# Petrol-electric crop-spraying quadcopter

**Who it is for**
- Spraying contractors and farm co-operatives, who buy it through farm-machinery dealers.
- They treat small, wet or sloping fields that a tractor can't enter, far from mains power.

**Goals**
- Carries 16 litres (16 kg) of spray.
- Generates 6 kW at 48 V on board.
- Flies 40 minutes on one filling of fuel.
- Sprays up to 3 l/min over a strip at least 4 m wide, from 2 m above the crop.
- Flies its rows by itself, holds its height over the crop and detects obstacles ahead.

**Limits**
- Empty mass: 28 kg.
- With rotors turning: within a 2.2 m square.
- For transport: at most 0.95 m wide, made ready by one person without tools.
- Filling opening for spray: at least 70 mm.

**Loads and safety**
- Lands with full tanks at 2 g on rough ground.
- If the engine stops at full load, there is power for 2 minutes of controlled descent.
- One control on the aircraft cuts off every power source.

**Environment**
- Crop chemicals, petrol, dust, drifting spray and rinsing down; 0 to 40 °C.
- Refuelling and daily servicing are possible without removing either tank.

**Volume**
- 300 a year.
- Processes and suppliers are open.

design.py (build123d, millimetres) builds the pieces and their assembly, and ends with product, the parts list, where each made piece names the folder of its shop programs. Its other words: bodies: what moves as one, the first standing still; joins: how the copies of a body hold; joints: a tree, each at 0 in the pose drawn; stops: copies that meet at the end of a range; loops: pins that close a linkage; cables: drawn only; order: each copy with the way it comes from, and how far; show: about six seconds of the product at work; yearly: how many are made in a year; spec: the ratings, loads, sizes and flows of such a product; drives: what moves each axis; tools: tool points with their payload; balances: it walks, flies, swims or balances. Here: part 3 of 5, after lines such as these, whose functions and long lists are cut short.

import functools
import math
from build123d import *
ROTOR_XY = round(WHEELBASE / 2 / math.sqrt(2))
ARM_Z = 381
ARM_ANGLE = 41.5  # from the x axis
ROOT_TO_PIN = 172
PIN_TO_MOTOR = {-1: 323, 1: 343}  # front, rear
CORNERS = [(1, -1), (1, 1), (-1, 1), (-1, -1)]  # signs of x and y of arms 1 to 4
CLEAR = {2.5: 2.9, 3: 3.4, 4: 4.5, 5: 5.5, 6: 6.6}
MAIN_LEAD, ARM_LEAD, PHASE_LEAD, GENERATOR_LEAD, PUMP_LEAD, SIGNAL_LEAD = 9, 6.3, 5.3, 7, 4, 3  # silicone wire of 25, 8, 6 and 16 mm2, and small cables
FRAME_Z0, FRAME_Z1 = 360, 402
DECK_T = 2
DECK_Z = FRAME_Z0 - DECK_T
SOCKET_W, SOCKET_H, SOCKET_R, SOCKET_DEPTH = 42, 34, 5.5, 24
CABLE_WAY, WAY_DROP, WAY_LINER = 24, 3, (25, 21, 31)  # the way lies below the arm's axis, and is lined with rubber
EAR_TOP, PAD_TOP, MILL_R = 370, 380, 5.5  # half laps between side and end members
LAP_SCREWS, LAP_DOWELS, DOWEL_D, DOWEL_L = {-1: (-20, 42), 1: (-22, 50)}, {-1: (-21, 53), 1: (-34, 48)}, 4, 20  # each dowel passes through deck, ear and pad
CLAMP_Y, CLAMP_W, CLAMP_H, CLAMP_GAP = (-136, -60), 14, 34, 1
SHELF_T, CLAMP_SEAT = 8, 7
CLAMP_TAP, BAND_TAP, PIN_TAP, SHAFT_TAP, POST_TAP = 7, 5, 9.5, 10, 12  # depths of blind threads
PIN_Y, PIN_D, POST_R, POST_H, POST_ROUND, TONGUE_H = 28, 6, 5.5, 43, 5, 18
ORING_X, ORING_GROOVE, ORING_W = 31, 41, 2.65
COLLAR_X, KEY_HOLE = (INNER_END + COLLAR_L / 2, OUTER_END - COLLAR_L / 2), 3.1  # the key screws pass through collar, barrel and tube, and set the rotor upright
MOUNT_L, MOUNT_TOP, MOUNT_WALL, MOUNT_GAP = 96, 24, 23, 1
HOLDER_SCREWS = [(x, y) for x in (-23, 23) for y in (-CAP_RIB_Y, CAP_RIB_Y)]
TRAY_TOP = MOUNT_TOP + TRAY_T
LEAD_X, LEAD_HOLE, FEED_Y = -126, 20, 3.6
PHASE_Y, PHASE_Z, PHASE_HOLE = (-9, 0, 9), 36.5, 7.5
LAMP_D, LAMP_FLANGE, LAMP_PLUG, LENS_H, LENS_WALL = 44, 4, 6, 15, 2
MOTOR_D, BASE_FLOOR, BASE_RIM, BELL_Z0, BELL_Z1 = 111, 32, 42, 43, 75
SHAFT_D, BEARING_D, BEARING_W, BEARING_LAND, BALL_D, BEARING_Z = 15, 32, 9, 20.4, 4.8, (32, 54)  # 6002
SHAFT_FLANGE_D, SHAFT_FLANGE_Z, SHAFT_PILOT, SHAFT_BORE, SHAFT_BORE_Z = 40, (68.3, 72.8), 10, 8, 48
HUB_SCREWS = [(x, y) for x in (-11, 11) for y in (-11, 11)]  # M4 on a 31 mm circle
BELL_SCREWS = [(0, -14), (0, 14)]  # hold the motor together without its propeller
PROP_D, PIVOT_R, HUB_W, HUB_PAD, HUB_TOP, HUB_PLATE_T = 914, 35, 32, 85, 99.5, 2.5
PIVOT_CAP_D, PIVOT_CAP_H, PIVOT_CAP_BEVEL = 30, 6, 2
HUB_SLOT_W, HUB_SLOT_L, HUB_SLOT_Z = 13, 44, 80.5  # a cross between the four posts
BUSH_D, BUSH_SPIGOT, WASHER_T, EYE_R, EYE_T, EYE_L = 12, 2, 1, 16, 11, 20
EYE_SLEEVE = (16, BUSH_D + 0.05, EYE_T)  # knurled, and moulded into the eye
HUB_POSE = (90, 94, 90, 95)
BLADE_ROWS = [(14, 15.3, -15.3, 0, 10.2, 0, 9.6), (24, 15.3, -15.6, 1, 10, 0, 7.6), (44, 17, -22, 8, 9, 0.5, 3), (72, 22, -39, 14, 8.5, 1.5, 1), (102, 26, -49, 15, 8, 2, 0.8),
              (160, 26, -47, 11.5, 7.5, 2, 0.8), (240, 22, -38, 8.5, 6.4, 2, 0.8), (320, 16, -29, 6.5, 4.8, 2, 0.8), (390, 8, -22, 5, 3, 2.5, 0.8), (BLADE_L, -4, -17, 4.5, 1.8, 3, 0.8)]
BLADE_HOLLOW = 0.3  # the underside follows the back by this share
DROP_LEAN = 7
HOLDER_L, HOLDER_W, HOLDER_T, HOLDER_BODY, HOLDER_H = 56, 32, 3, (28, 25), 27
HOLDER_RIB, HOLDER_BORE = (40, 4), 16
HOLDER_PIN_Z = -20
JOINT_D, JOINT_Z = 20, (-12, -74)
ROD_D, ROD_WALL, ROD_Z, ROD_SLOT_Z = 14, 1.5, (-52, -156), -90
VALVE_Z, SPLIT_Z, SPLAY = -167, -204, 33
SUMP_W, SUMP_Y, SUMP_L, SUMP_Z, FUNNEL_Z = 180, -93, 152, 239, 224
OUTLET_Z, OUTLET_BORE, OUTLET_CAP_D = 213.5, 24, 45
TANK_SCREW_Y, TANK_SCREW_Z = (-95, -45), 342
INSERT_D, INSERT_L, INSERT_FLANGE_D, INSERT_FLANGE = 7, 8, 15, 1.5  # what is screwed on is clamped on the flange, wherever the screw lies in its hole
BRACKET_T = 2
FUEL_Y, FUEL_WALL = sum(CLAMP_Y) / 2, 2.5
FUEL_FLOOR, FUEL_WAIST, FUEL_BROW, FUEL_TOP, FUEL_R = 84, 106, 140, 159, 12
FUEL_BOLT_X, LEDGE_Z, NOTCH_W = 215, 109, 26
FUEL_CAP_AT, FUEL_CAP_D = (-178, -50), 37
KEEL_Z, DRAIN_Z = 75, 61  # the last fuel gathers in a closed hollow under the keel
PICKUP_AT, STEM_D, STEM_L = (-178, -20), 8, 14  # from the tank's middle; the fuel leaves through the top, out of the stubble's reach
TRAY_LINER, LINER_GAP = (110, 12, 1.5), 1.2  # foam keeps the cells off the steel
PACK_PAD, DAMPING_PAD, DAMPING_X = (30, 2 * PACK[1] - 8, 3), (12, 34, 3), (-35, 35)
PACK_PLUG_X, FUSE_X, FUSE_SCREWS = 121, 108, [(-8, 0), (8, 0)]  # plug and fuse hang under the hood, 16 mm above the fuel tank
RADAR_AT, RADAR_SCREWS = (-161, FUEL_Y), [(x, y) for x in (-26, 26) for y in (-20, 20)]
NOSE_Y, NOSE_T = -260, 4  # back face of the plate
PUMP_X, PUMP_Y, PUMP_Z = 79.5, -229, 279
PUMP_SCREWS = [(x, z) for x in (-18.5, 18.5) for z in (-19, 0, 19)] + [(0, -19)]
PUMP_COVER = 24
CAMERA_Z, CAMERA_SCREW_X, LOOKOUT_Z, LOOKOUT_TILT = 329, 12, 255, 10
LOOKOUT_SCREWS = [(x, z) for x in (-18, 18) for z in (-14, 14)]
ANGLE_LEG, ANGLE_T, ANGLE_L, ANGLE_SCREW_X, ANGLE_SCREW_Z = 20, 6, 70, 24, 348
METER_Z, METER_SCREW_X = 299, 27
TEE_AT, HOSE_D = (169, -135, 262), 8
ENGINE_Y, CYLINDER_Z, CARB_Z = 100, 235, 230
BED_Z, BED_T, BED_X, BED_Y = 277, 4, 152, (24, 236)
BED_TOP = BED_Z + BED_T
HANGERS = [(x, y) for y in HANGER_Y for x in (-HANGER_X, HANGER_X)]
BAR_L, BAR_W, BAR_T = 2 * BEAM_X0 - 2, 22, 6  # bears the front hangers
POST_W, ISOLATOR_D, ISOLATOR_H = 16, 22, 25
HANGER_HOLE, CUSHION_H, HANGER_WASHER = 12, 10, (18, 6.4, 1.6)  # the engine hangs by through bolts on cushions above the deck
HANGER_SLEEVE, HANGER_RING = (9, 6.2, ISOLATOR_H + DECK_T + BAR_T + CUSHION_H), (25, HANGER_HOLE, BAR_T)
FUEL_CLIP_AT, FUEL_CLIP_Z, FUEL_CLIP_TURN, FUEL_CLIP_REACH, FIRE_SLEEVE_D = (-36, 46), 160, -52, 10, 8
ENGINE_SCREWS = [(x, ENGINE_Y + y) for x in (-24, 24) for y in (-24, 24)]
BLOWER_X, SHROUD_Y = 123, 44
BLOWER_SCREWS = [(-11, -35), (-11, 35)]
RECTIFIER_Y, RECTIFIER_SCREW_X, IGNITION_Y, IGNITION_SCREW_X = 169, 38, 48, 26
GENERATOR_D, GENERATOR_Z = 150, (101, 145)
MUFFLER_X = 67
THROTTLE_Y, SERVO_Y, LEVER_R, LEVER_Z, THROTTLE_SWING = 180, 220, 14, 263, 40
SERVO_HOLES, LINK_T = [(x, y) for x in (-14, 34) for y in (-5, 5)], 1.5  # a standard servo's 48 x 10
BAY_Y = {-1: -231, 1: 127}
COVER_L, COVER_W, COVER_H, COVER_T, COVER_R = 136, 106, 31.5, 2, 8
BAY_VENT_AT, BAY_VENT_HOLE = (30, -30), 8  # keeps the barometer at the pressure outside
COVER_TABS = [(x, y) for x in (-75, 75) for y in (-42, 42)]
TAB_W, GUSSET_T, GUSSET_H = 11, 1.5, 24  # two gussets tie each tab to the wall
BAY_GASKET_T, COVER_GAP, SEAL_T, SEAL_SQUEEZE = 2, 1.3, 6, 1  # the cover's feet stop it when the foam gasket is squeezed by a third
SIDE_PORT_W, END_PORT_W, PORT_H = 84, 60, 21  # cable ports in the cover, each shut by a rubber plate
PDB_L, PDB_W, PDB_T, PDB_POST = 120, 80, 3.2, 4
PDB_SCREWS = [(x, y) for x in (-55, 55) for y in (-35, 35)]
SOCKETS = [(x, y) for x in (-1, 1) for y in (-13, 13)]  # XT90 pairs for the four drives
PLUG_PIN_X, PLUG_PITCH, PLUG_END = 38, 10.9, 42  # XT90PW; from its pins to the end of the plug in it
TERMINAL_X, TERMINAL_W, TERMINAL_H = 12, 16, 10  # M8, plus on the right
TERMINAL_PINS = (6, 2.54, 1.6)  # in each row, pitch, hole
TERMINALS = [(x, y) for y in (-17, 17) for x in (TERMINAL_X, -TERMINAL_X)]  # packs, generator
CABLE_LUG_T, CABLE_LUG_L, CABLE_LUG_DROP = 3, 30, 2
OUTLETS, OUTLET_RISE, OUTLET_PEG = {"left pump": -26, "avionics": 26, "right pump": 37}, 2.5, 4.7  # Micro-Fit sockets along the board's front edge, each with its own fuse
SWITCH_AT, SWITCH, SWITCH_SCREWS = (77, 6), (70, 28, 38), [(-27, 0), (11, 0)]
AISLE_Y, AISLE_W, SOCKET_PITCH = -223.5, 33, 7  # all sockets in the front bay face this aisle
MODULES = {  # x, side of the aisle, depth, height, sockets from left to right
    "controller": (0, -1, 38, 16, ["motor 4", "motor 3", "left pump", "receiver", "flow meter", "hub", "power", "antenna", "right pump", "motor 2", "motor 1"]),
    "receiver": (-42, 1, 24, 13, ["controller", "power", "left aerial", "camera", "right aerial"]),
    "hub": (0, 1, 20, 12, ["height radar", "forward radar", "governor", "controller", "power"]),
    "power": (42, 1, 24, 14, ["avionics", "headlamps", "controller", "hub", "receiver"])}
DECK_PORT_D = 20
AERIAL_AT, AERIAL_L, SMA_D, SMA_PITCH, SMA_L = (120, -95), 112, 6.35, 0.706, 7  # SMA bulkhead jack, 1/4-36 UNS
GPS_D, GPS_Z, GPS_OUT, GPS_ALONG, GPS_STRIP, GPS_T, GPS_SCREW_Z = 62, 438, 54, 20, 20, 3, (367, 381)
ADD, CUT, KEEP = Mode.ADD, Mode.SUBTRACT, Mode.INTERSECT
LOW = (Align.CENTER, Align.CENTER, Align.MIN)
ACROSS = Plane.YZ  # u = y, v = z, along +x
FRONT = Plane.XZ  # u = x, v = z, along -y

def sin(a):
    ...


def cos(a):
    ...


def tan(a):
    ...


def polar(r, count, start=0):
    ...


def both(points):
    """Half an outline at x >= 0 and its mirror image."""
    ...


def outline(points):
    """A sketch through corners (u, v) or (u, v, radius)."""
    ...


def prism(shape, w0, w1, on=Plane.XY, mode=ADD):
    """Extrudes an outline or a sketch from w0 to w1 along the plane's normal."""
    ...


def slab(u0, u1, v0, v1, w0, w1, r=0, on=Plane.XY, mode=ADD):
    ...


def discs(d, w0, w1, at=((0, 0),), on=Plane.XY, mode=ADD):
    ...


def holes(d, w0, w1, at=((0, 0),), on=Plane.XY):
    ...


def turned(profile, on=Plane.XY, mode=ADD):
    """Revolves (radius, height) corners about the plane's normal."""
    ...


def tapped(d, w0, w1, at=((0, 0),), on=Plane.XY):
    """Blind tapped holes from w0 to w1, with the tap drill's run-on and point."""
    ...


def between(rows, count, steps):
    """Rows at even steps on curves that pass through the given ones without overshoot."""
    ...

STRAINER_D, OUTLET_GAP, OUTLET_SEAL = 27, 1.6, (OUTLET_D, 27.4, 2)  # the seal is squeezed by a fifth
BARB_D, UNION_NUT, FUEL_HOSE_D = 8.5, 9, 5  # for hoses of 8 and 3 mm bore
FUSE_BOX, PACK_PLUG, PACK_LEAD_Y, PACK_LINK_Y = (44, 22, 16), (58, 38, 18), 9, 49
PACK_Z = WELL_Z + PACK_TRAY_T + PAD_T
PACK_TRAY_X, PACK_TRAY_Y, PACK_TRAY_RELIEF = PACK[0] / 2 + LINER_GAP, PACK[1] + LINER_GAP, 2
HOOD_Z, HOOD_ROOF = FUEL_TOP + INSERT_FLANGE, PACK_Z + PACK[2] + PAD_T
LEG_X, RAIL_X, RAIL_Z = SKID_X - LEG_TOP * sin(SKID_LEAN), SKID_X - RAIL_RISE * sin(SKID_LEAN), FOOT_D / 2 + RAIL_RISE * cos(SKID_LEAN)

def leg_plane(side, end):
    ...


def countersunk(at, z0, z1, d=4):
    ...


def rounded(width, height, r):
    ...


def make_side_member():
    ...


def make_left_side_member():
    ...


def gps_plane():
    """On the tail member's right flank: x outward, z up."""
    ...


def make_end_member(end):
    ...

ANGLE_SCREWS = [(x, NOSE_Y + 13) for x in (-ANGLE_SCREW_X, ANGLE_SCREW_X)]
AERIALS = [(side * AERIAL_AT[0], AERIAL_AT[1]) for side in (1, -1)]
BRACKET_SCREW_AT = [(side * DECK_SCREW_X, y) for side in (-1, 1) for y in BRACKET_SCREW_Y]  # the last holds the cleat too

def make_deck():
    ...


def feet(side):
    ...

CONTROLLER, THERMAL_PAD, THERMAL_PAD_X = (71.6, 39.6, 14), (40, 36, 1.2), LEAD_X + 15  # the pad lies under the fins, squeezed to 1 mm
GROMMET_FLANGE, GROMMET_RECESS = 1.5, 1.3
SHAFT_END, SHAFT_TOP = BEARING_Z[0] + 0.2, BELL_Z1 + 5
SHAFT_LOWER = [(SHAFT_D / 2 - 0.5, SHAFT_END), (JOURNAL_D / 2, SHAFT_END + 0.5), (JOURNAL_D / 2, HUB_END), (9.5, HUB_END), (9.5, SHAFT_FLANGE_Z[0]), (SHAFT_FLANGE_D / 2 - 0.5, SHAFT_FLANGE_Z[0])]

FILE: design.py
SHAFT_UPPER = [(SHAFT_PILOT / 2 - 0.52, SHAFT_TOP), (SHAFT_PILOT / 2 - 0.02, SHAFT_TOP - 0.5), (SHAFT_PILOT / 2 - 0.02, SHAFT_FLANGE_Z[1]), (SHAFT_FLANGE_D / 2 - 0.5, SHAFT_FLANGE_Z[1])]


def make_bearing_ring(outer):
    # The row of balls is drawn as one with the outer ring
    with BuildPart() as ring:
        discs(BEARING_D if outer else BEARING_LAND, 0, BEARING_W)
        holes(BEARING_LAND + 0.6 if outer else SHAFT_D, 0, BEARING_W)
        with Locations((0, 0, BEARING_W / 2)):
            Torus((BEARING_D + SHAFT_D) / 4, BALL_D / 2 - 0.03 * outer, mode=ADD if outer else CUT)
    return ring.part


def make_motor_shaft():
    with BuildPart() as shaft:
        turned([(0, SHAFT_END), *SHAFT_LOWER, *reversed(SHAFT_UPPER), (0, SHAFT_TOP)])
        tapped(5, SHAFT_END, SHAFT_END + SHAFT_TAP)
        turned([(0, SHAFT_TOP), (SHAFT_BORE / 2, SHAFT_TOP), (SHAFT_BORE / 2, SHAFT_BORE_Z), (0, SHAFT_BORE_Z - SHAFT_BORE / 2 * tan(20))], mode=CUT)
        holes(4, *SHAFT_FLANGE_Z, HUB_SCREWS)
        holes(3, *SHAFT_FLANGE_Z, BELL_SCREWS)
    return shaft.part


PIVOTS = [(PIVOT_R, 0), (-PIVOT_R, 0)]
BLADE_Z = HUB_PAD + WASHER_T


def make_propeller_hub():
    with BuildPart() as hub:
        reach, stop = PIVOT_R + EYE_R, PIVOT_R - EYE_R - 0.3
        slab(-reach, reach, -HUB_W / 2, HUB_W / 2, BELL_Z1, HUB_PAD, EYE_R - 0.1)
        slab(-stop, stop, -HUB_W / 2, HUB_W / 2, HUB_PAD, HUB_TOP)
        for length, width in ((HUB_SLOT_L, HUB_SLOT_W), (HUB_SLOT_W, HUB_SLOT_L)):  # leave four posts, which stop the folding blades
            prism(rounded(length, width, MILL_R), HUB_SLOT_Z, HUB_TOP, mode=CUT)
        holes(SHAFT_PILOT, BELL_Z1, HUB_TOP)
        holes(CLEAR[4], BELL_Z1, HUB_TOP, HUB_SCREWS)
        holes(6, BELL_Z1, HUB_PAD, PIVOTS)
        holes(BUSH_D, HUB_PAD - BUSH_SPIGOT, HUB_PAD, PIVOTS)
    return hub.part


PLATE_SEAT_D = BUSH_D + 0.05


def make_hub_plate():
    """Each bolt draws a cap down on its bush, and the bush on the hub."""
    with BuildPart() as plate:
        reach, r = PIVOT_R + EYE_R, PIVOT_CAP_D / 2
        slab(-reach, reach, -HUB_W / 2, HUB_W / 2, 0, HUB_PLATE_T, EYE_R - 0.1)
        for at in PIVOTS:
            turned([(0, 0), (r, 0), (r, PIVOT_CAP_H - PIVOT_CAP_BEVEL), (r - PIVOT_CAP_BEVEL, PIVOT_CAP_H), (0, PIVOT_CAP_H)], Plane((*at, 0)))
            countersunk(at, 0, PIVOT_CAP_H, 6)
        holes(PLATE_SEAT_D, 0, BUSH_SPIGOT, PIVOTS)
        holes(CLEAR[4], 0, HUB_PLATE_T, HUB_SCREWS)
        holes(HUB_SLOT_W, 0, HUB_PLATE_T)
    return plate.part


AEROFOIL = [(0, 0), (0.04, 0.55), (0.11, 0.88), (0.24, 1), (0.45, 0.76), (0.72, 0.33), (1, 0)]  # share of the chord, share of the thickness; the mass lies forward
BLADE_FOOT = 0.35


def aerofoil(turn):
    """turn: 1 for a rotor that runs anticlockwise seen from above."""
    sections = []
    for x, lead, trail, pitch, thick, rise, edge in between(BLADE_ROWS, 26, [math.sqrt(b[0] - a[0]) for a, b in zip(BLADE_ROWS, BLADE_ROWS[1:])]):
        back, face = ([Vector(x, turn * y, BLADE_FOOT + rise + y * tan(pitch) + lift + share * (thick - edge) * f) for s, f in AEROFOIL for y in [lead + (trail - lead) * s]]
                      for lift, share in ((edge, 1), (0, BLADE_HOLLOW)))
        upper, lower = (Edge.make_spline(side, parameters=list(range(len(side)))) for side in (back, face[::-1]))
        sections.append(Wire([upper, Edge.make_line(back[-1], face[-1]), lower, Edge.make_line(face[0], back[0])]))
    return Solid.make_loft(sections)


def make_blade(turn):
    with BuildPart() as blade:
        add(aerofoil(turn))
        prism([(-EYE_R, -EYE_R, EYE_R - 0.1), (EYE_L, -EYE_R), (EYE_L, EYE_R), (-EYE_R, EYE_R, EYE_R - 0.1)], 0, EYE_T)
        holes(EYE_SLEEVE[0], 0, EYE_T)
    return blade.part


# ---------------------------------------------------------------- Nozzle drop
DROP = Plane((0, 0, 0), (cos(DROP_LEAN), 0, -sin(DROP_LEAN)), (sin(DROP_LEAN), 0, cos(DROP_LEAN)))
HOLDER_PIN_AT = (HOLDER_PIN_Z * sin(DROP_LEAN), HOLDER_PIN_Z * cos(DROP_LEAN))
BRANCHES = [Pos(0, 0, SPLIT_Z) * Rot(180 + side * SPLAY, 0, 0) for side in (-1, 1)]
BRANCH_L = 36

def make_nozzle_holder():
    with BuildPart() as holder:
        slab(-HOLDER_L / 2, HOLDER_L / 2, -HOLDER_W / 2, HOLDER_W / 2, -HOLDER_T, 0, 4)
        (x, y), (reach, rib) = ([size / 2 for size in sizes] for sizes in (HOLDER_BODY, HOLDER_RIB))
        body = both([(x, -y, 7), (x, -rib, 3.2), (reach, -rib, rib - 0.1), (reach, rib, rib - 0.1), (x, rib, 3.2), (x, y, 7)])
        prism(body, -HOLDER_H, -HOLDER_T, Plane((HOLDER_PIN_AT[0], 0, 0)))
        holes(JOINT_D, -HOLDER_H - 5, JOINT_Z[0], on=DROP)
        holes(HOLDER_BORE, JOINT_Z[0], 5, on=DROP)
        holes(CLEAR[3], -HOLDER_T, 0, HOLDER_SCREWS)
        holes(CLEAR[3], -HOLDER_W, HOLDER_W, [HOLDER_PIN_AT], FRONT)
    return holder.part


def make_drop_joint():
    with BuildPart() as joint:
        discs(JOINT_D, *JOINT_Z)
        holes(ROD_D, *JOINT_Z)
        holes(CLEAR[3], -JOINT_D, JOINT_D, [(0, HOLDER_PIN_Z)], FRONT)
    return joint.part


ROD_SLOT = (8.6, 26)


def make_drop_rod():
    with BuildPart() as rod:
        discs(ROD_D, *ROD_Z)
        holes(ROD_D - 2 * ROD_WALL, *ROD_Z)
        slab(-ROD_SLOT[0] / 2, ROD_SLOT[0] / 2, ROD_SLOT_Z - ROD_SLOT[1] / 2, ROD_SLOT_Z + ROD_SLOT[1] / 2, 0, ROD_D, ROD_SLOT[0] / 2 - 0.1, ACROSS, CUT)
    return rod.part


NOZZLE_SCREW = (-12.5, ROD_Z[1] + 10)


def make_nozzle_body():
    with BuildPart() as body:
        top = ROD_Z[1]
        turned([(0, top + 14), (11, top + 14), (11, top + 6), (9, top + 6), (9, top - 24), (13, top - 26), (13, top - 38), (8, top - 40), (8, SPLIT_Z - 3), (0, SPLIT_Z - 3)])
        valve = Plane((0, 0, VALVE_Z), (0, 1, 0), (1, 0, 0))
        turned([(0, 4), (10, 4), (10, 18), (16, 19), (16, 30), (9.5, 32), (9.5, 43), (0, 43)], valve)  # anti-drip valve
        holes(4, 19, 31, polar(17, 12), valve)
        for branch in BRANCHES:
            discs(15, 0, BRANCH_L, on=Plane(branch))
        prism(both([(12, SPLIT_Z + 10), (15, SPLIT_Z + 2, 3), (19, SPLIT_Z - 12), (5, SPLIT_Z - 18)]), -9, 9, ACROSS)  # yoke over both branches
        discs(24, top - 23, top - 20)
        slab(-16, -8, -4, 4, top + 6, top + 14)  # clamp lugs; the nut that is captive in one is drawn as its thread
        slab(-16, 0, -0.6, 0.6, top + 2, top + 14, mode=CUT)
        holes(CLEAR[3], 0, 12, [NOZZLE_SCREW], FRONT)
        holes(6, 4, 12, [NOZZLE_SCREW], FRONT)
        holes(3, -12, 0, [NOZZLE_SCREW], FRONT)
        holes(ROD_D + 0.05, top, top + 14)
        holes(HOSE_D - 0.1, top - 14, top)  # push-in socket for the hose that comes down the rod
        holes(5, SPLIT_Z - 1, top)
        for branch in BRANCHES:
            holes(4, -1, BRANCH_L, on=Plane(branch))
    return body.part


def make_nozzle_cap():
    with BuildPart() as cap:
        turned([(7.5, -13), (12.5, -13), (12.5, 0), (10, 2), (10, 8), (5, 8), (5, 2), (7.5, 2)])
        for side in (-1, 1):
            slab(side * 9, side * 16, -2, 2, -10, 6, 1.5)
    return cap.part


def make_nozzle_tip():
    with BuildPart() as tip:
        turned([(2, 0), (7.5, 0), (7.5, 2), (5, 2), (5, 15, 1.5), (0.6, 15), (0.6, 12), (2, 10)])
        prism([(0, 13), (1.5, 15.5), (-1.5, 15.5)], -6, 6, ACROSS, CUT)
    return tip.part


# ---------------------------------------------------------------- Nose
PUMP_SCREW_AT = [(side * PUMP_X + x, PUMP_Z + z) for side in (1, -1) for x, z in PUMP_SCREWS]
METER_SCREW_AT = [(x, METER_Z) for x in (-METER_SCREW_X, METER_SCREW_X)]
CAMERA_SCREW_AT = [(x, CAMERA_Z) for x in (-CAMERA_SCREW_X, CAMERA_SCREW_X)]
LOOKOUT_SCREW_AT = [(x, LOOKOUT_Z + z) for x, z in LOOKOUT_SCREWS]
ANGLE_SCREW_AT = [(x, ANGLE_SCREW_Z) for x in (-ANGLE_SCREW_X, ANGLE_SCREW_X)]


def make_nose_plate():
    with BuildPart() as plate:
        prism(both([(40, 221, 6), (PUMP_X + 25, PUMP_Z - 26, 5), (PUMP_X + 25, PUMP_Z + 26, 5), (ANGLE_L / 2, PUMP_Z + 26, 8), (ANGLE_L / 2, DECK_Z - 1, 3)]), 0, NOSE_T)
        for side in (-1, 1):
            prism([(side * 42, 251, 2), (side * 90, 251, 2), (side * 42, 227, 2)], 0, NOSE_T, mode=CUT)
            slab(side * PUMP_X - PUMP_COVER / 2, side * PUMP_X + PUMP_COVER / 2, PUMP_Z - PUMP_COVER / 2, PUMP_Z + PUMP_COVER / 2, 0, NOSE_T, 5, mode=CUT)
        holes(CLEAR[3], 0, NOSE_T, [*PUMP_SCREW_AT, *METER_SCREW_AT, *CAMERA_SCREW_AT, *LOOKOUT_SCREW_AT])
        holes(CLEAR[4], 0, NOSE_T, ANGLE_SCREW_AT)
    return plate.part


ANGLE_SECTION = [(0, 0), (ANGLE_LEG, 0), (ANGLE_LEG, -ANGLE_T), (ANGLE_T, -ANGLE_T), (ANGLE_T, -ANGLE_LEG), (0, -ANGLE_LEG)]
ANGLE_TOP_HOLES, ANGLE_FRONT_HOLES = [(x, y - NOSE_Y) for x, y in ANGLE_SCREWS], [(x, z - DECK_Z) for x, z in ANGLE_SCREW_AT]


def make_nose_angle():
    with BuildPart() as angle:
        prism(ANGLE_SECTION, -ANGLE_L / 2, ANGLE_L / 2, ACROSS)
        holes(4, -ANGLE_T, 0, ANGLE_TOP_HOLES)
        holes(4, -ANGLE_T, 0, ANGLE_FRONT_HOLES, FRONT)
    return angle.part


PUMP_FACE, PUMP_TOP = PUMP_Y - NOSE_Y, 57
PUMP_PORT, PORT_REACH, PORT_DEPTH, ELBOW_REACH, ELBOW_DROP = (-20, -11), 36, 12, 7.5, 22


def make_pump():
    with BuildPart() as pump:
        slab(-23, 23, -24, 24, -21, PUMP_FACE, 7, FRONT)
        slab(-11.5, 11.5, -11.5, 11.5, PUMP_FACE, PUMP_FACE + 6, 5, FRONT)
        discs(9, PUMP_FACE + 6, PUMP_FACE + 8, on=FRONT)
        discs(7, PUMP_FACE + 6, PUMP_FACE + 7.5, polar(9.5, 4, 45), FRONT)
        turned([(0, 20), (20.5, 20), (20.5, 30), (19.5, 30), (19.5, 33), (20.5, 33), (20.5, PUMP_TOP, 4), (0, PUMP_TOP)])
        discs(12, -PORT_REACH, PORT_REACH, [PUMP_PORT], ACROSS)  # push-in ports
        holes(5, -PORT_REACH, PORT_REACH, [PUMP_PORT], ACROSS)
        for side in (-1, 1):
            holes(HOSE_D - 0.1, side * (PORT_REACH - PORT_DEPTH), side * PORT_REACH, [PUMP_PORT], ACROSS)
        turned([(0, -8), (9, -8), (9, 8), (3.03, 8), (3.03, 34), (15, 34), (15, 55), (2, 55), (2, PUMP_TOP), (0, PUMP_TOP)], mode=CUT)
        holes(3, PUMP_FACE - 7, PUMP_FACE, PUMP_SCREWS, FRONT)
    return pump.part


def make_pump_rotor():
    with BuildPart() as rotor:
        turned([(0, -7.9), (3, -7.9), (3, 34.1), (14.5, 34.1), (14.5, 54.9), (0, 54.9)])
        discs(13, -4, 4, [(1.5, 0)])  # eccentric
    return rotor.part


def make_pump_elbow():
    """Its stem points along -x from the origin, into the pump's inlet; its socket looks down."""
    with BuildPart() as elbow:
        leg = [(ELBOW_REACH, 0)]
        discs(HOSE_D - 0.1, 0.5 - PORT_DEPTH, 0, on=ACROSS)
        discs(12, 0, ELBOW_REACH, on=ACROSS)
        turned([(0, 7), (6.5, 7, 3), (6.5, -ELBOW_DROP), (0, -ELBOW_DROP)], Plane((ELBOW_REACH, 0, 0)))
        holes(5, -PORT_DEPTH, ELBOW_REACH, on=ACROSS)
        holes(6, -ELBOW_DROP, 3, leg)
        holes(HOSE_D - 0.1, -ELBOW_DROP, PORT_DEPTH - ELBOW_DROP, leg)
    return elbow.part


METER_INLET, METER_OUTLETS = (0, 32), [(-12, 18), (12, 18)]


def make_flow_meter():
    with BuildPart() as meter:
        slab(-33, 33, -7, 7, -7, 0, 4, FRONT)
        discs(34, -40, 0, on=FRONT)
        discs(12, -30, -4, METER_OUTLETS)
        discs(BARB_D, -32, -10, [METER_INLET])
        holes(24, -36, -14, on=FRONT)
        holes(6.5, -32, 0, [METER_INLET])
        holes(5, -30, 0, METER_OUTLETS)
        holes(HOSE_D - 0.1, -30, -18, METER_OUTLETS)
        holes(3, -7, 0, [(x, 0) for x, _ in METER_SCREW_AT], FRONT)
    return meter.part


CAMERA_DEPTH, HEADLAMP_X, HEADLAMP_D = 26, 34, 18


def make_camera():
    with BuildPart() as camera:
        slab(-50, 50, -14, 14, 10, CAMERA_DEPTH, 13.5, FRONT)
        slab(-20, 20, -10, 10, 0, 10, 4, FRONT)
        slab(-46, 46, -10.5, 10.5, CAMERA_DEPTH - 1.5, CAMERA_DEPTH, 10, FRONT, CUT)
        for side in (-1, 1):
            slab(side * 11, side * 23, -6, 6, CAMERA_DEPTH - 1.5, CAMERA_DEPTH, 1, FRONT)
        holes(HEADLAMP_D, CAMERA_DEPTH - 5, CAMERA_DEPTH, [(-HEADLAMP_X, 0), (HEADLAMP_X, 0)], FRONT)
        turned([(0, CAMERA_DEPTH - 2), (9, CAMERA_DEPTH - 2), (8, CAMERA_DEPTH + 8, 4), (3, CAMERA_DEPTH + 9), (0, CAMERA_DEPTH + 8)], FRONT)
        holes(3, 0, 7, [(x, 0) for x, _ in CAMERA_SCREW_AT], FRONT)
    return camera.part


def make_headlamp():
    with BuildPart() as lamp:
        turned([(0, 0), (HEADLAMP_D / 2, 0), (HEADLAMP_D / 2, 5), (4, 5), (3, 7, 2), (0, 7)])
    return lamp.part


def make_forward_radar():
    with BuildPart() as radar:
        face = Plane((0, -29, 0), (1, 0, 0), (0, -cos(LOOKOUT_TILT), sin(LOOKOUT_TILT)))
        prism(both([(30, -33), (35, -28), (35, 28), (30, 33), (13, 33), (9, 38)]), -17, 0, face)
        chamfer(faces().sort_by(Axis(face.origin, face.z_dir))[-1].edges(), 1.5)
        slab(-24, 24, -20, 20, 0, 18, 4, FRONT)
        discs(8, -13, -5, [(0, 41)], face)  # cable gland
        holes(3, 0, 7, LOOKOUT_SCREWS, FRONT)
    return radar.part


# ---------------------------------------------------------------- Engine generator, about its crankshaft
CRANKCASE_Z, CRANK_D, HEAD_X = 166, 20, 122


def make_engine():
    with BuildPart() as engine:
        turned([(0, 112), (22, 112), (22, 152), (64, 152), (64, 158), (34, 160), (38, CRANKCASE_Z + 14), (38, BED_Z - 12), (42, BED_Z - 10), (42, BED_Z), (0, BED_Z)])
        discs(46, -HEAD_X, HEAD_X, [(0, CYLINDER_Z)], ACROSS)
        for side in (-1, 1):
            for x in range(46, HEAD_X, 8):  # cooling fins
                slab(-34, 34, CYLINDER_Z - 32, CYLINDER_Z + 32, side * x - 1, side * x + 1, 10, ACROSS)
            slab(side * MUFFLER_X - 16, side * MUFFLER_X + 16, 20, 56, CYLINDER_Z - 10, CYLINDER_Z + 10)
            discs(12, side * HEAD_X, side * (BLOWER_X + 21.5), [(0, CYLINDER_Z)], ACROSS)  # spark plug
        discs(26, -110, -30, [(0, CARB_Z)], FRONT)
        slab(-17, 17, THROTTLE_Y - ENGINE_Y - 17, THROTTLE_Y - ENGINE_Y + 17, CARB_Z - 20, CARB_Z + 17, 4)  # carburettor
        prism(Pos(0, THROTTLE_Y - ENGINE_Y + 8) * hexagon(UNION_NUT), CARB_Z - 32, CARB_Z - 20)
        holes(FUEL_HOSE_D - 0.1, CARB_Z - 32, CARB_Z - 24, [(0, THROTTLE_Y - ENGINE_Y + 8)])
        discs(10, FUEL_CLIP_Z - 4, FUEL_CLIP_Z, [FUEL_CLIP_AT])
        holes(4, FUEL_CLIP_Z - 8, FUEL_CLIP_Z, [FUEL_CLIP_AT])
        holes(CRANK_D + 0.06, 111, BED_Z - 14)
        holes(62, CYLINDER_Z - 18, CYLINDER_Z + 18)
        holes(6.06, CARB_Z - 14, CARB_Z + 17, [(0, THROTTLE_Y - ENGINE_Y)])
        holes(6, BED_Z - 12, BED_Z, [(x, y - ENGINE_Y) for x, y in ENGINE_SCREWS])
    return engine.part


def make_crankshaft():
    with BuildPart() as crank:
        turned([(0, 105), (64, 105), (64, 146), (56, 146), (56, 111), (22, 111), (22, 111.9), (CRANK_D / 2, 111.9), (CRANK_D / 2, BED_Z - 14.1), (0, BED_Z - 14.1)])
        holes(22, 105, 111, polar(39, 6))
        for z in (-17.9, -3, 11.9):  # crank webs
            discs(58, CYLINDER_Z + z, CYLINDER_Z + z + 6)
    return crank.part


def make_generator_stator():
    with BuildPart() as stator:
        turned([(22, 116), (55, 116), (55, 144), (22, 144)])
        with PolarLocations(47, 24), Locations((0, 0, 130)):
            Box(18, 3, 30, mode=CUT)
    return stator.part


def make_generator_guard():
    with BuildPart() as guard:
        r, (z0, z1) = GENERATOR_D / 2, GENERATOR_Z
        turned([(30, z0), (r, z0, 3), (r, z1), (r - 3, z1 + 2), (r - 3, z1 + 16), (64, z1 + 16), (64, z1 + 7), (r - 5, z1 + 7), (r - 5, z1), (r - 2, z1 - 2), (r - 2, z0 + 2), (30, z0 + 2)])
        with PolarLocations(r - 2, 20), Locations((0, 0, z1 + 9)):
            Box(8, 12, 10, mode=CUT)
    return guard.part


def make_shroud():
    """The right-hand one, about the crankshaft."""
    def skin(wall):
        rows = [(BED_Z + wall, 0), (200, 0), (180, 2), (168, 10), (148 - wall, 26)]
        x0, x1, y = BLOWER_X - 25 - wall, BLOWER_X + 23 - wall, SHROUD_Y - wall
        return [Plane.XY.offset(z) * outline([(x0, -y), (x1 - 12 + flare, -y, 5 - wall), (x1 + flare, -10, 12 - wall), (x1 + flare, 10, 12 - wall), (x1 - 12 + flare, y, 5 - wall), (x0, y)])
                for z, flare in rows]
    with BuildPart() as shroud:
        loft(skin(0), ruled=True)
        loft(skin(1.5), ruled=True, mode=CUT)
        prism([(128, 147), (175, 147), (175, 183)], -60, 60, FRONT, CUT)
        for z in (188, 219):  # rivets
            turned([(0, -0.5), (3, -0.5), (3, 1.2), (2, 2.4), (0, 2.6)], Plane((BLOWER_X + 23, 0, z), z_dir=(1, 0, 0)))
    return shroud.part


def make_plug_cap():
    with BuildPart() as cap:
        turned([(0, 0), (9, 0), (9, 9, 3), (0, 9)], ACROSS)
        discs(10, 0, 30, [(5.5, 0)], Plane.XY.rotated((-60, 0, 0)))
    return cap.part


def make_muffler():
    with BuildPart() as muffler:
        slab(-22, 22, 56, 101, 174, 273, 12)
        prism([(68, 274), (102, 274), (102, 248)], -30, 30, ACROSS, CUT)
        discs(23, -199, -95, [(0, 197)], FRONT)
        holes(20, -199, -90, [(0, 197)], FRONT)
        slab(-20.5, 20.5, 57.5, 99.5, 176, 246, 10.5, mode=CUT)
        holes(8, -101, -100, [(0, 235)], FRONT)  # sunk plug over its screw
    return muffler.part


FUEL_CLIP_RISE, FUEL_CLIP_T = FIRE_SLEEVE_D / 2 + 1.5, 2


def make_fuel_clip():
    """Its origin lies under its screw."""
    with BuildPart() as clip:
        slab(-5, FUEL_CLIP_REACH, -5, 5, 0, FUEL_CLIP_T)
        discs(FIRE_SLEEVE_D + 2.8, -5, 5, [(FUEL_CLIP_REACH, FUEL_CLIP_RISE)], FRONT)
        holes(FIRE_SLEEVE_D, -5, 5, [(FUEL_CLIP_REACH, FUEL_CLIP_RISE)], FRONT)
        holes(CLEAR[4], 0, FUEL_CLIP_T)
    return clip.part


def make_air_filter():
    with BuildPart() as air_filter:
        turned([(0, 0), (16, 0), (16, 6), (23.5, 8), (23.5, 62, 3), (0, 62)])
    return air_filter.part


def make_blower():
    with BuildPart() as blower:
        prism([(-24, -43, 3), (12, -43, 6), (24, -10, 8), (24, 10, 8), (12, 43, 6), (-24, 43, 3)], 0, 69)
        fillet(edges().group_by(Axis.Z)[-1], 2.5)
        slab(-18, 16, -22, 22, 0, 60, 6, mode=CUT)
        holes(40, -25, -17, [(0, 36)], ACROSS)
        holes(4, 0, 9, BLOWER_SCREWS)
    return blower.part


def make_rectifier():
    with BuildPart() as box:
        prism([(-27, 0), (27, 0), (27, 20), (10, 50, 3), (-27, 50, 3)], -50, 50, ACROSS)
        for x in range(-42, 43, 7):
            slab(x - 2, x + 2, -30, 30, 40, 50, mode=CUT)
        holes(4, 0, 9, [(-RECTIFIER_SCREW_X, 0), (RECTIFIER_SCREW_X, 0)])
    return box.part


def make_ignition():
    with BuildPart() as box:
        slab(-34, 34, -17, 17, 0, 26, 4)
        holes(4, 0, 9, [(-IGNITION_SCREW_X, 0), (IGNITION_SCREW_X, 0)])
    return box.part


BED_SCREWS = [*[(side * (BLOWER_X + x), ENGINE_Y + y) for side in (1, -1) for x, y in BLOWER_SCREWS],
              *[(side * x, y) for x, y in ((RECTIFIER_SCREW_X, RECTIFIER_Y), (IGNITION_SCREW_X, IGNITION_Y)) for side in (-1, 1)]]
SERVO_SCREWS = [(x, SERVO_Y + y) for x, y in SERVO_HOLES]


def make_engine_bed():
    with BuildPart() as bed:
        prism(both([(76, BED_Y[0], 8), (BED_X - 14, ENGINE_Y - SHROUD_Y - 4, 10), (BED_X, ENGINE_Y - 12, 10), (BED_X, ENGINE_Y + 12, 10), (BED_X - 14, ENGINE_Y + SHROUD_Y + 4, 10), (76, BED_Y[1], 8)]), 0, BED_T)
        for side in (-1, 1):
            slab(side * (BLOWER_X - 18), side * (BLOWER_X + 16), ENGINE_Y - 22, ENGINE_Y + 22, 0, BED_T, 6, mode=CUT)
            prism([(side * 48, 58, 6), (side * 92, 58, 6), (side * 92, 175, 6), (side * 58, 196, 6), (side * 58, 136, 6), (side * 48, 130, 6)], 0, BED_T, mode=CUT)
        slab(-28, 28, RECTIFIER_Y - 22, RECTIFIER_Y + 22, 0, BED_T, 8, mode=CUT)
        slab(-10.5, 30.5, SERVO_Y - 10.5, SERVO_Y + 10.5, 0, BED_T, 1, mode=CUT)
        holes(CLEAR[6], 0, BED_T, [*HANGERS, *ENGINE_SCREWS])
        holes(CLEAR[4], 0, BED_T, BED_SCREWS)
        holes(3, 0, BED_T, SERVO_SCREWS)
        holes(40, 0, BED_T, [(0, ENGINE_Y)])
    return bed.part


POST_L = DECK_Z - ISOLATOR_H - BED_TOP
POST_HOLE_D, POST_HOLES = 6.5, [(0, POST_L / 2 - 5), (0, POST_L / 2 + 5)]


def make_engine_post():
    with BuildPart() as post:
        slab(-POST_W / 2, POST_W / 2, -POST_W / 2, POST_W / 2, 0, POST_L)
        tapped(6, 0, POST_TAP)
        tapped(6, POST_L, POST_L - POST_TAP)
        holes(POST_HOLE_D, -POST_W, POST_W, POST_HOLES, ACROSS)
    return post.part


MOUNT_BORE, MOUNT_SQUEEZE = HANGER_SLEEVE[0] - 0.3, 1


def make_isolator():
    """The mount's lower half, which takes the rebound; z = 0 is the post's top."""
    with BuildPart() as isolator:
        r = ISOLATOR_D / 2
        turned([(MOUNT_BORE / 2, -MOUNT_SQUEEZE), (POST_W / 2, -MOUNT_SQUEEZE), (r, 3), (r - 2, ISOLATOR_H / 2, 20), (r, ISOLATOR_H - 3), (r, ISOLATOR_H), (MOUNT_BORE / 2, ISOLATOR_H)])
    return isolator.part


def make_cushion():
    """The mount's upper half, which bears the engine in compression; its spigot lines the hole."""
    with BuildPart() as cushion:
        spigot, foot, top = HANGER_HOLE / 2 + 0.15, -BAR_T - DECK_T, CUSHION_H + MOUNT_SQUEEZE
        turned([(MOUNT_BORE / 2, foot), (spigot - 0.6, foot), (spigot, foot + 1), (spigot, 0), (ISOLATOR_D / 2, 0), (HANGER_WASHER[0] / 2, top), (MOUNT_BORE / 2, top)])
    return cushion.part


def make_servo():
    """Its output points down; z = 0 is the underside of the lugs."""
    with BuildPart() as servo:
        slab(-10, 30, -10, 10, -9.5, 25, 1.5)
        slab(-18, 38, -9, 9, 0, 2.5, 2)
        holes(CLEAR[3], 0, 2.5, SERVO_HOLES)
        holes(6.06, -9.5, -3)
    return servo.part


CLIP_Z = -LINK_T - 0.85


def make_lever(z0, z1):
    """The servo's horn or the throttle's lever, on its shaft from z0 to z1; z = 0 is its underside."""
    with BuildPart() as lever:
        discs(6, z0, z1)
        prism([(5, -5, 4.5), (5, 5, 4.5), (-LEVER_R - 4, 4, 3.5), (-LEVER_R - 4, -4, 3.5)], 0, 3)
        turned([(0, 0), (1.75, 0), (1.75, CLIP_Z + 0.65), (1.15, CLIP_Z + 0.65), (1.15, CLIP_Z), (1.75, CLIP_Z), (1.75, CLIP_Z - 1.2), (0, CLIP_Z - 1.2)], Plane((-LEVER_R, 0, 0)))
    return lever.part


def make_throttle_link():
    with BuildPart() as link:
        span = SERVO_Y - THROTTLE_Y
        slab(-4, 4, -4, span + 4, 0, LINK_T, 3.5)
        holes(3.7, 0, LINK_T, [(0, 0), (0, span)])
    return link.part


# ---------------------------------------------------------------- Electronics
def cover_form(wall):
    with BuildPart() as form:
        loft([Plane.XY.offset(z) * rounded(COVER_L - 2 * lean, COVER_W - 2 * lean, COVER_R - wall) for z in (0, COVER_H - wall) for lean in [wall + z * tan(3)]])
        fillet(edges().group_by(Axis.Z)[-1], 4 - wall)
    return form.part


def port_outline(width, foot=0, more=0):
    return both([(width / 2 + more, foot), (width / 2 - 2 + more, PORT_H + more, 3 + more)])


def cover_ports():
    with BuildPart() as ports:
        prism(port_outline(END_PORT_W), -COVER_L, COVER_L, ACROSS)
        prism(port_outline(SIDE_PORT_W), -COVER_W, COVER_W, FRONT)
        turned([(0, 0), (BAY_VENT_HOLE / 2 + COVER_H * tan(1), 0), (BAY_VENT_HOLE / 2, COVER_H), (0, COVER_H)], Plane((*BAY_VENT_AT, 0)))
    return ports.part


def make_bay_cover():
    """z = 0 is its rim, which presses into the gasket."""
    with BuildPart() as cover:
        add(cover_form(0))
        for x, y in COVER_TABS:
            side = math.copysign(1, x)
            slab(x - side * 20, x + side * TAB_W / 2, y - TAB_W / 2, y + TAB_W / 2, 0, COVER_T, 2)
            foot, top = side * (COVER_L / 2 - 6), side * (COVER_L / 2 - 2.5)  # both lie within the wall's outer face
            for v in (y - (TAB_W - GUSSET_T) / 2, y + (TAB_W - GUSSET_T) / 2):
                loft([Plane.XY.offset(z) * outline([(foot, v - half), (tip, v - half), (tip, v + half), (foot, v + half)])
                      for z, tip in ((COVER_T, x + side * 3), (GUSSET_H, top)) for half in [GUSSET_T / 2 - (z - COVER_T) * tan(0.5)]])
        add(cover_form(COVER_T), mode=CUT)
        add(cover_ports(), mode=CUT)
        discs(7.5, -COVER_GAP, 0, COVER_TABS)
        holes(CLEAR[3], -COVER_GAP, COVER_T, COVER_TABS)
    return cover.part


def make_bay_vent():
    """Its head lies on z = 0. The membrane across its bore isn't drawn"""
    with BuildPart() as vent:
        r = BAY_VENT_HOLE / 2
        turned([(r - 1, -5.5), (r - 0.3, -5.5), (r + 0.5, -COVER_T), (r, -COVER_T), (r, 0), (7, 0), (7, 3.5, 1.5), (0, 3.5), (0, 2.5), (r - 1, 2.5)])
        for on in (FRONT, ACROSS):
            slab(-1.5, 1.5, 1, 2.5, -8, 8, on=on, mode=CUT)  # ways out under the lid
            slab(-0.6, 0.6, -5.5, 0, -r - 1, r + 1, on=on, mode=CUT)  # slits between the four legs
    return vent.part


SEAL_OUT = (SEAL_T - COVER_T) / 2
COVER_Z, PDB_TOP = FRAME_Z0 + COVER_GAP, FRAME_Z0 + PDB_POST + PDB_T
MAIN_Z, OUTLET_LEAD_Z = PDB_TOP + TERMINAL_H - CABLE_LUG_DROP, PDB_TOP + OUTLET_RISE
SIGNAL_HOLES = [(y, z) for z in (368, 375) for y in (-6.75, -2.25, 2.25, 6.75)]  # from the aisle's middle


def make_bay_gasket():
    with BuildPart() as gasket:
        for out, mode in ((SEAL_OUT, ADD), (SEAL_OUT - SEAL_T, CUT)):
            prism(rounded(COVER_L + 2 * out, COVER_W + 2 * out, COVER_R + out), 0, BAY_GASKET_T, mode=mode)
    return gasket.part


def plug_outline(y=0, z=0, grip=0):
    w, h = 10.4 - grip, 10 - grip
    return [(y + u, z + v) for u, v in ((-w, grip), (w, grip), (w, h - 3), (w - 3, h), (-w, h))]


SEALS = {  # width, round holes (d, along, height), windows for plugs
    "drive": (END_PORT_W, [], [y for side, y in SOCKETS if side > 0]),
    "signal": (END_PORT_W, [(SIGNAL_LEAD, AISLE_Y - BAY_Y[-1] + y, z) for y, z in SIGNAL_HOLES], []),
    "pack": (SIDE_PORT_W, [*[(MAIN_LEAD, x, MAIN_Z) for x, _ in TERMINALS[:2]], *[(PUMP_LEAD if "pump" in name else SIGNAL_LEAD, x, OUTLET_LEAD_Z) for name, x in OUTLETS.items()]], []),
    "generator": (SIDE_PORT_W, [(MAIN_LEAD, x, MAIN_Z) for x, _ in TERMINALS[2:]], []),
    "blank": (SIDE_PORT_W, [], [])}


def make_port_seal(kind):
    """Is cemented to the gasket, and wedged by the cover's port; y = 0 is the cover's rim."""
    # The leads are laid in through knife slits from the top edge, which close and aren't drawn
    width, cable_holes, windows = SEALS[kind]
    with BuildPart() as seal:
        prism(port_outline(width, BAY_GASKET_T - COVER_GAP, SEAL_SQUEEZE), 0, SEAL_T)
        for d, along, z in cable_holes:
            holes(d, 0, SEAL_T, [(along, z - COVER_Z)])
        for along in windows:
            prism(plug_outline(along, PDB_TOP - COVER_Z, 0.2), 0, SEAL_T, mode=CUT)
    return seal.part


def make_distribution_board():
    with BuildPart() as board:
        slab(-PDB_L / 2, PDB_L / 2, -PDB_W / 2, PDB_W / 2, 0, PDB_T, 4)
        holes(3.2, 0, PDB_T, PDB_SCREWS)
        holes(3.8, 0, PDB_T, [(side * PLUG_PIN_X, y + pole * PLUG_PITCH / 2) for side, y in SOCKETS for pole in (-1, 1)])
        holes(3, 0, PDB_T, [(x, OUTLET_PEG - PDB_W / 2) for x in OUTLETS.values()])
        count, pitch, hole = TERMINAL_PINS
        with Locations(*TERMINALS), GridLocations(pitch, pitch, count, count):
            Cylinder(hole / 2, PDB_T, align=LOW, mode=CUT)
    return board.part


def make_power_plug():
    """An XT90 plug in its right-angle socket, facing +x; the origin lies between the socket's pins."""
    with BuildPart() as plug:
        prism(plug_outline(), -2.5, PLUG_END - 7, ACROSS)
        discs(ARM_LEAD + 1.5, PLUG_END - 7, PLUG_END, [(pole * PLUG_PITCH / 2, 5) for pole in (-1, 1)], ACROSS)
    return plug.part


def make_terminal():
    # Its 36 solder pins aren't drawn
    with BuildPart() as terminal:
        prism(rounded(TERMINAL_W, TERMINAL_W, 1), 0, TERMINAL_H)
        holes(8, 1, TERMINAL_H)
    return terminal.part


def make_cable_lug():
    """Its palm lies on z = 0, and its barrel points along +y."""
    with BuildPart() as lug:
        prism([(-8, -8, 7.9), (8, -8, 7.9), (8, 6), (3, 16), (-3, 16), (-8, 6)], 0, CABLE_LUG_T)
        discs(MAIN_LEAD + 1.5, -CABLE_LUG_L, -12, [(0, -CABLE_LUG_DROP)], FRONT)
        holes(MAIN_LEAD, -CABLE_LUG_L, 10 - CABLE_LUG_L, [(0, -CABLE_LUG_DROP)], FRONT)
        holes(8.4, 0, CABLE_LUG_T)
    return lug.part


SWITCH_LEAD_Z, SWITCH_CONTROL, SWITCH_DATA = -26, (-30, -8), (-30, -16)


def make_battery_switch():
    """z = 0 is its face against the deck; the packs' plus lead enters and leaves by its ends."""
    with BuildPart() as switch:
        length, width, height = SWITCH
        prism(rounded(length, width, 4), -height, 0)
        for x in range(-24, 25, 6):  # fins
            slab(x - 1.5, x + 1.5, -width, width, -height, 5 - height, mode=CUT)
        for side in (-1, 1):
            holes(MAIN_LEAD, side * (length / 2 - 8), side * length / 2, [(0, SWITCH_LEAD_Z)], ACROSS)
        holes(4.5, -width / 2, 4 - width / 2, [SWITCH_CONTROL, SWITCH_DATA], FRONT)
        holes(4, -8, 0, SWITCH_SCREWS)
    return switch.part


def make_module(name):
    """A cased board with a row of sockets in its +y face, which lies on y = 0."""
    _, _, depth, height, row = MODULES[name]
    with BuildPart() as module:
        half = len(row) * SOCKET_PITCH / 2 + (7 if name == "controller" else 1.5)
        slab(-half, half, -depth, 0, 0, height, 2)
        chamfer(edges().group_by(Axis.Z)[-1], 1)
        for k in range(len(row)):
            x = (k - (len(row) - 1) / 2) * SOCKET_PITCH
            prism([(x - 2.5, 3), (x + 2.5, 3), (x + 2.5, height - 4), (x + 1.5, height - 3), (x - 2.5, height - 3)], 0, 4, FRONT, CUT)
    return module.part


JACK_RISE, JACK_REACH = 2.8, 9


def make_aerial_jack():
    """Stands on the deck; its coaxial cable leaves along -x."""
    with BuildPart() as jack:
        prism(hexagon(9.5), 0, 6)
        discs(4.5, -JACK_REACH, 0, [(0, JACK_RISE)], ACROSS)
        discs(SMA_D, -DECK_T - SMA_L, 0)
    return jack.part


def make_aerial():
    """Hangs from z = 0; the jack's nut is drawn as part of it"""
    with BuildPart() as aerial:
        turned([(0, -AERIAL_L), (3, -AERIAL_L, 2.5), (4.2, -24), (5, -22), (5, -3), (0, -3)])
        prism(hexagon(9.5), -3, 0)
        holes(SMA_D, -SMA_L - 1, 0)
    return aerial.part


GPS_KNEE = (395, 36)  # height of the lower bend, reach of the upper
GPS_SCREW_X, GPS_CABLE, GPS_LAMP = (GPS_OUT - 5, GPS_OUT + 5), (-12, 15), -10


def antenna_strip():
    """The corners of the bracket's outer and inner face."""
    t, (knee, reach) = GPS_T, GPS_KNEE
    slope = math.degrees(math.atan2(GPS_Z - knee, reach))
    return ([(0, FRAME_Z0 + 1), (0, knee, 2 * t), (reach, GPS_Z, 2 * t), (GPS_OUT + 12, GPS_Z)],
            [(t, FRAME_Z0 + 1), (t, knee - t * tan((90 - slope) / 2), t), (reach + t * tan(slope / 2), GPS_Z - t, t), (GPS_OUT + 12, GPS_Z - t)])


def make_antenna_bracket():
    with BuildPart() as bracket:
        t, (outer, inner) = GPS_T, antenna_strip()
        prism([*outer, *reversed(inner)], -GPS_STRIP / 2, GPS_STRIP / 2, FRONT)
        holes(CLEAR[3], 0, t, [(0, z) for z in GPS_SCREW_Z], ACROSS)
        holes(CLEAR[3], GPS_Z - t, GPS_Z, [(x, 0) for x in GPS_SCREW_X])
    return bracket.part


def make_antenna():
    with BuildPart() as antenna:
        turned([(0, 0), (GPS_D / 2 - 5, 0), (GPS_D / 2, 4, 3), (GPS_D / 2, 10, 3), (GPS_D / 2 - 7, 14, 6), (0, 14.5)])
        turned([(21, 13.5), (22, 13.5), (22, 15), (21, 15)], mode=CUT)  # seam of the lid
        slab(-3.5, 3.5, 4.5, 9.5, GPS_D / 2 - 1, GPS_D, 1, FRONT.rotated((0, 0, GPS_LAMP)), CUT)  # window of the status lamp
        discs(6, -6, 1, [GPS_CABLE])
        holes(3, 0, 6, [(x - GPS_OUT, 0) for x in GPS_SCREW_X])
    return antenna.part


# ---------------------------------------------------------------- Standard parts
def hexagon(flats):
    return outline(polar(flats / 2 / cos(30), 6))


@functools.cache
def make_screw(standard, d, length):
    with BuildPart() as screw:
        shank = [(0, -length), (d / 2 - 0.12 * d, -length), (d / 2, 0.12 * d - length)]
        if standard == "ISO4762":
            r, top, key = {3: 2.75, 4: 3.5, 5: 4.25, 6: 5}[d], d, {3: 2.5, 4: 3, 5: 4, 6: 5}[d]
            head = [(d / 2, 0), (r, 0), (r, 0.9 * d), (r - 0.1 * d, d)]
        elif standard == "ISO7380":
            r, top, key = {3: 2.85, 4: 3.8, 5: 4.75, 6: 5.25, 8: 7}[d], 0.55 * d, {3: 2, 4: 2.5, 5: 3, 6: 4, 8: 5}[d]
            head = [(d / 2, 0), (r, 0), (r, 0.15 * top), (0.75 * r, 0.68 * top), (0.62 * key, top)]
        else:
            top, key, head = 0, {3: 2, 4: 2.5, 6: 4}[d], [(d / 2, -0.62 * d), (1.12 * d, 0)]
        turned([*shank, *head, (0, top)])
        prism(hexagon(key), top - 0.4 * d, top, mode=CUT)
    return screw.part


def make_lock_nut(d):
    flats, steel, height = {3: (5.5, 2.4, 4), 4: (7, 3.2, 5), 5: (8, 4.7, 6.2)}[d]
    with BuildPart() as nut:
        prism(hexagon(flats), 0, steel)
        discs(flats - 0.5, steel, height)
        holes(d, 0, height)
    return nut.part


def make_dowel():
    with BuildPart() as dowel:
        discs(DOWEL_D, 0, DOWEL_L)
        chamfer(edges().filter_by(GeomType.CIRCLE), 0.1 * DOWEL_D)
    return dowel.part


def make_clinch_nut():
    with BuildPart() as nut:
        turned([(1.5, -0.9), (2.1, -0.9), (2.1, 0), (3.15, 0), (3.15, 1.5), (1.5, 1.5)])
    return nut.part


def make_grommet():
    with BuildPart() as grommet:
        r = DECK_PORT_D / 2
        turned([(r - 2, -1.5, 1), (r + 1, -1.5, 0.7), (r + 1, 0), (r, 0), (r, DECK_T), (r + 1, DECK_T), (r + 1, DECK_T + 1.5, 0.7), (r - 2, DECK_T + 1.5, 1)])
    return grommet.part

def make_insert():
    # It is drawn at the size of its pocket, without the knurl that stands 0.25 proud and is melted in
    with BuildPart() as insert:
        discs(INSERT_D, -INSERT_L, 0)
        discs(INSERT_FLANGE_D, 0, INSERT_FLANGE)
        holes(5, -INSERT_L, INSERT_FLANGE)
    return insert.part


def make_o_ring():
    with BuildPart() as ring:
        Torus(ORING_GROOVE / 2 + 1, 1)
    return ring.part


def make_e_clip():
    with BuildPart() as clip:
        discs(6, 0, 0.6)
        holes(2.3, 0, 0.6)
        prism([(0, -0.95), (3.1, -1.1), (3.1, 1.1), (0, 0.95)], 0, 0.6, mode=CUT)
    return clip.part


# ---------------------------------------------------------------- Where the copies stand
def heads(points, w, on=Plane.XY, under=False):
    """Places for screws whose heads bear at w, on the side of the plane's normal or under it."""
    return [on.location * Pos(u, v, w) * Rot(180 * under, 0, 0) for u, v in points]


def on_each(frames, *places):
    return [frame * place for frame in frames for place in places or [Pos()]]


def up(z):
    return Pos(0, 0, z)


ALONG = Rot(0, 90, 0)  # lays a piece's z along x
HEADINGS = [math.degrees(math.atan2(end * sin(ARM_ANGLE), side * cos(ARM_ANGLE))) for side, end in CORNERS]
HANDS = [-side * end for side, end in CORNERS]  # 1: the arm folds anticlockwise, and its rotor runs clockwise
MOTORS = [Pos(side * ROTOR_XY, end * ROTOR_XY, ARM_Z) * Rot(0, 0, a) for (side, end), a in zip(CORNERS, HEADINGS)]
PINS = [motor * Pos(-PIN_TO_MOTOR[end], 0, 0) for motor, (_, end) in zip(MOTORS, CORNERS)]
HINGES = [pin * Rot(90 - 90 * hand, 0, 0) for pin, hand in zip(PINS, HANDS)]
POSTS = [pin * Pos(0, hand * PIN_Y, -POST_H / 2) for pin, hand in zip(PINS, HANDS)]
ROOTS = on_each(PINS, Pos(-ROOT_TO_PIN, 0, 0))
COLLARS = [pin * Pos(x, 0, 0) * Rot(0, 0, 90 - 90 * hand) for pin, hand in zip(PINS, HANDS) for x in COLLAR_X]
HUBS = [motor * Rot(0, 0, a) for motor, a in zip(MOTORS, HUB_POSE)]
BLADES = on_each(HUBS, *[Rot(0, 0, a) * Pos(PIVOT_R, 0, BLADE_Z) for a in (0, 180)])
LAMPS = on_each(MOTORS, Pos(MOUNT_L / 2 + LAMP_FLANGE, 0, 0) * ALONG)
HOLDERS = on_each(MOTORS, up(-MOUNT_TOP))
DROPS = on_each(HOLDERS, DROP.location)
NOZZLES = [drop * Rot(0, 0, 90 - 90 * side - a) for drop, (side, _), a in zip(DROPS, CORNERS, HEADINGS)]
WAYS = [root * Pos(-SOCKET_DEPTH, 0, -WAY_DROP) * Rot(0, -90, 0) for root in ROOTS]
CONTROLLER_AT = Pos(LEAD_X, 0, TRAY_TOP)
FEED_AT = CONTROLLER_AT * up(GROMMET_RECESS)
BULLETS = [Pos(LEAD_X + CONTROLLER[0] / 2, y, PHASE_Z) * ALONG for y in PHASE_Y]
COUPLER = Pos(40, 0, -82) * Rot(0, 50, 0)
LEGS = [leg_plane(*corner).location for corner in CORNERS]
FEET = [*feet(1), *feet(-1)]
CLAMPS = [Pos(side * RAIL_X, y, RAIL_Z) * Rot(0, 0, 90 - 90 * side) for side in (1, -1) for y in CLAMP_Y]
FUEL_BOLTS = [(side * FUEL_BOLT_X, y) for side in (1, -1) for y in CLAMP_Y]
RADAR = Pos(*RADAR_AT, FUEL_FLOOR - SHELF_T - DECK_T)
FUEL_NECK = Pos(*FUEL_CAP_AT, FUEL_TOP)
HOOD = Pos(0, FUEL_Y, HOOD_Z)
PACK_SOCKET = Pos(PACK_PLUG_X, FUEL_Y, HOOD_ROOF - PACK_PLUG[2] / 2)
FUSE = Pos(FUSE_X, FUEL_Y, HOOD_ROOF - PACK_PLUG[2] - FUSE_BOX[2] / 2) * Rot(0, 0, 90)
CLEAT = Pos(*BRACKET_SCREW_AT[-1], DECK_Z - BRACKET_T)
LINERS = [place for on, half in ((ACROSS, PACK_TRAY_X), (FRONT, PACK_TRAY_Y)) for place in heads([(0, PACK_Z + TRAY_LINER[1] / 2)], -half, on)]
SUMP_SIDES = [Plane((side * SUMP_W / 2, 0, 0), (0, side, 0), (side, 0, 0)) for side in (1, -1)]
TANK_INSERTS = [place for wall, side in zip(SUMP_SIDES, (1, -1)) for place in heads([(side * y, TANK_SCREW_Z) for y in TANK_SCREW_Y], 0, wall)]
OUTLET = Pos(0, SUMP_Y, OUTLET_Z - OUTLET_GAP)
NOSE = FRONT.offset(-NOSE_Y)
PUMPS = [Pos(side * PUMP_X, PUMP_Y, PUMP_Z) for side in (1, -1)]
ELBOWS = [pump * Pos(-side * PORT_REACH, *PUMP_PORT) * Rot(0, 0, 90 + 90 * side) for pump, side in zip(PUMPS, (1, -1))]
FORKS = [Pos(side * TEE_AT[0], *TEE_AT[1:]) * Rot(0, -side * 15, 0) for side in (1, -1)]
ENGINE = Pos(0, ENGINE_Y, 0)
ENGINE_SIDES = [ENGINE, ENGINE * Rot(0, 0, 180)]
MOUNTS = heads(HANGERS, BED_TOP + POST_L)
FUEL_CLIP = ENGINE * Pos(*FUEL_CLIP_AT, FUEL_CLIP_Z) * Rot(0, 0, FUEL_CLIP_TURN)
LEVERS = [Pos(0, y, LEVER_Z) for y in (SERVO_Y, THROTTLE_Y)]
PDB = Pos(0, BAY_Y[1], FRAME_Z0 + PDB_POST)
PLUGS = [PDB * Pos(side * PLUG_PIN_X, y, PDB_T) * Rot(0, 0, 90 - 90 * side) for side, y in SOCKETS]
CABLE_LUGS = [PDB * Pos(x, y, PDB_T + TERMINAL_H) * Rot(0, 0, 180 * (y < 0)) for x, y in TERMINALS]
SWITCH_PLACE = Pos(*SWITCH_AT, DECK_Z)
BAYS = {end: Pos(0, y, COVER_Z) for end, y in BAY_Y.items()}
END_PORT, SIDE_PORT = (on.offset((size - COVER_T - SEAL_T) / 2).location for on, size in ((ACROSS, COVER_L), (FRONT, COVER_W)))
HALF_TURN = Rot(0, 0, 180)
JACKS = [Pos(*AERIALS[0], FRAME_Z0), Pos(*AERIALS[1], FRAME_Z0) * HALF_TURN]
GPS = gps_plane().location
MODULE_AT = {name: Pos(x, AISLE_Y + side * AISLE_W / 2, FRAME_Z0 + DAMPING_PAD[2] * (name == "controller")) * Rot(0, 0, 90 + 90 * side) for name, (x, side, *_) in MODULES.items()}
FILTER = Pos(0, FUEL_Y, DRAIN_Z + FUEL_WALL + 11)  # stands in the hollow of the fuel tank's floor
FUEL_PICKUP = Pos(PICKUP_AT[0], FUEL_Y + PICKUP_AT[1], FUEL_TOP) * Rot(0, 0, 90) * Rot(180, 0, 0)


def copies(piece, places):
    return [place * piece for place in places]


if __name__ == "__main__":
    assembly = Compound(children=[
        up(DECK_Z) * make_deck(),  # Deck-1
        Pos() * make_side_member(),  # Right side member-1
        Pos() * make_left_side_member(),  # Left side member-1
        Pos() * make_end_member(-1),  # Nose member-1
        Pos() * make_end_member(1),  # Tail member-1
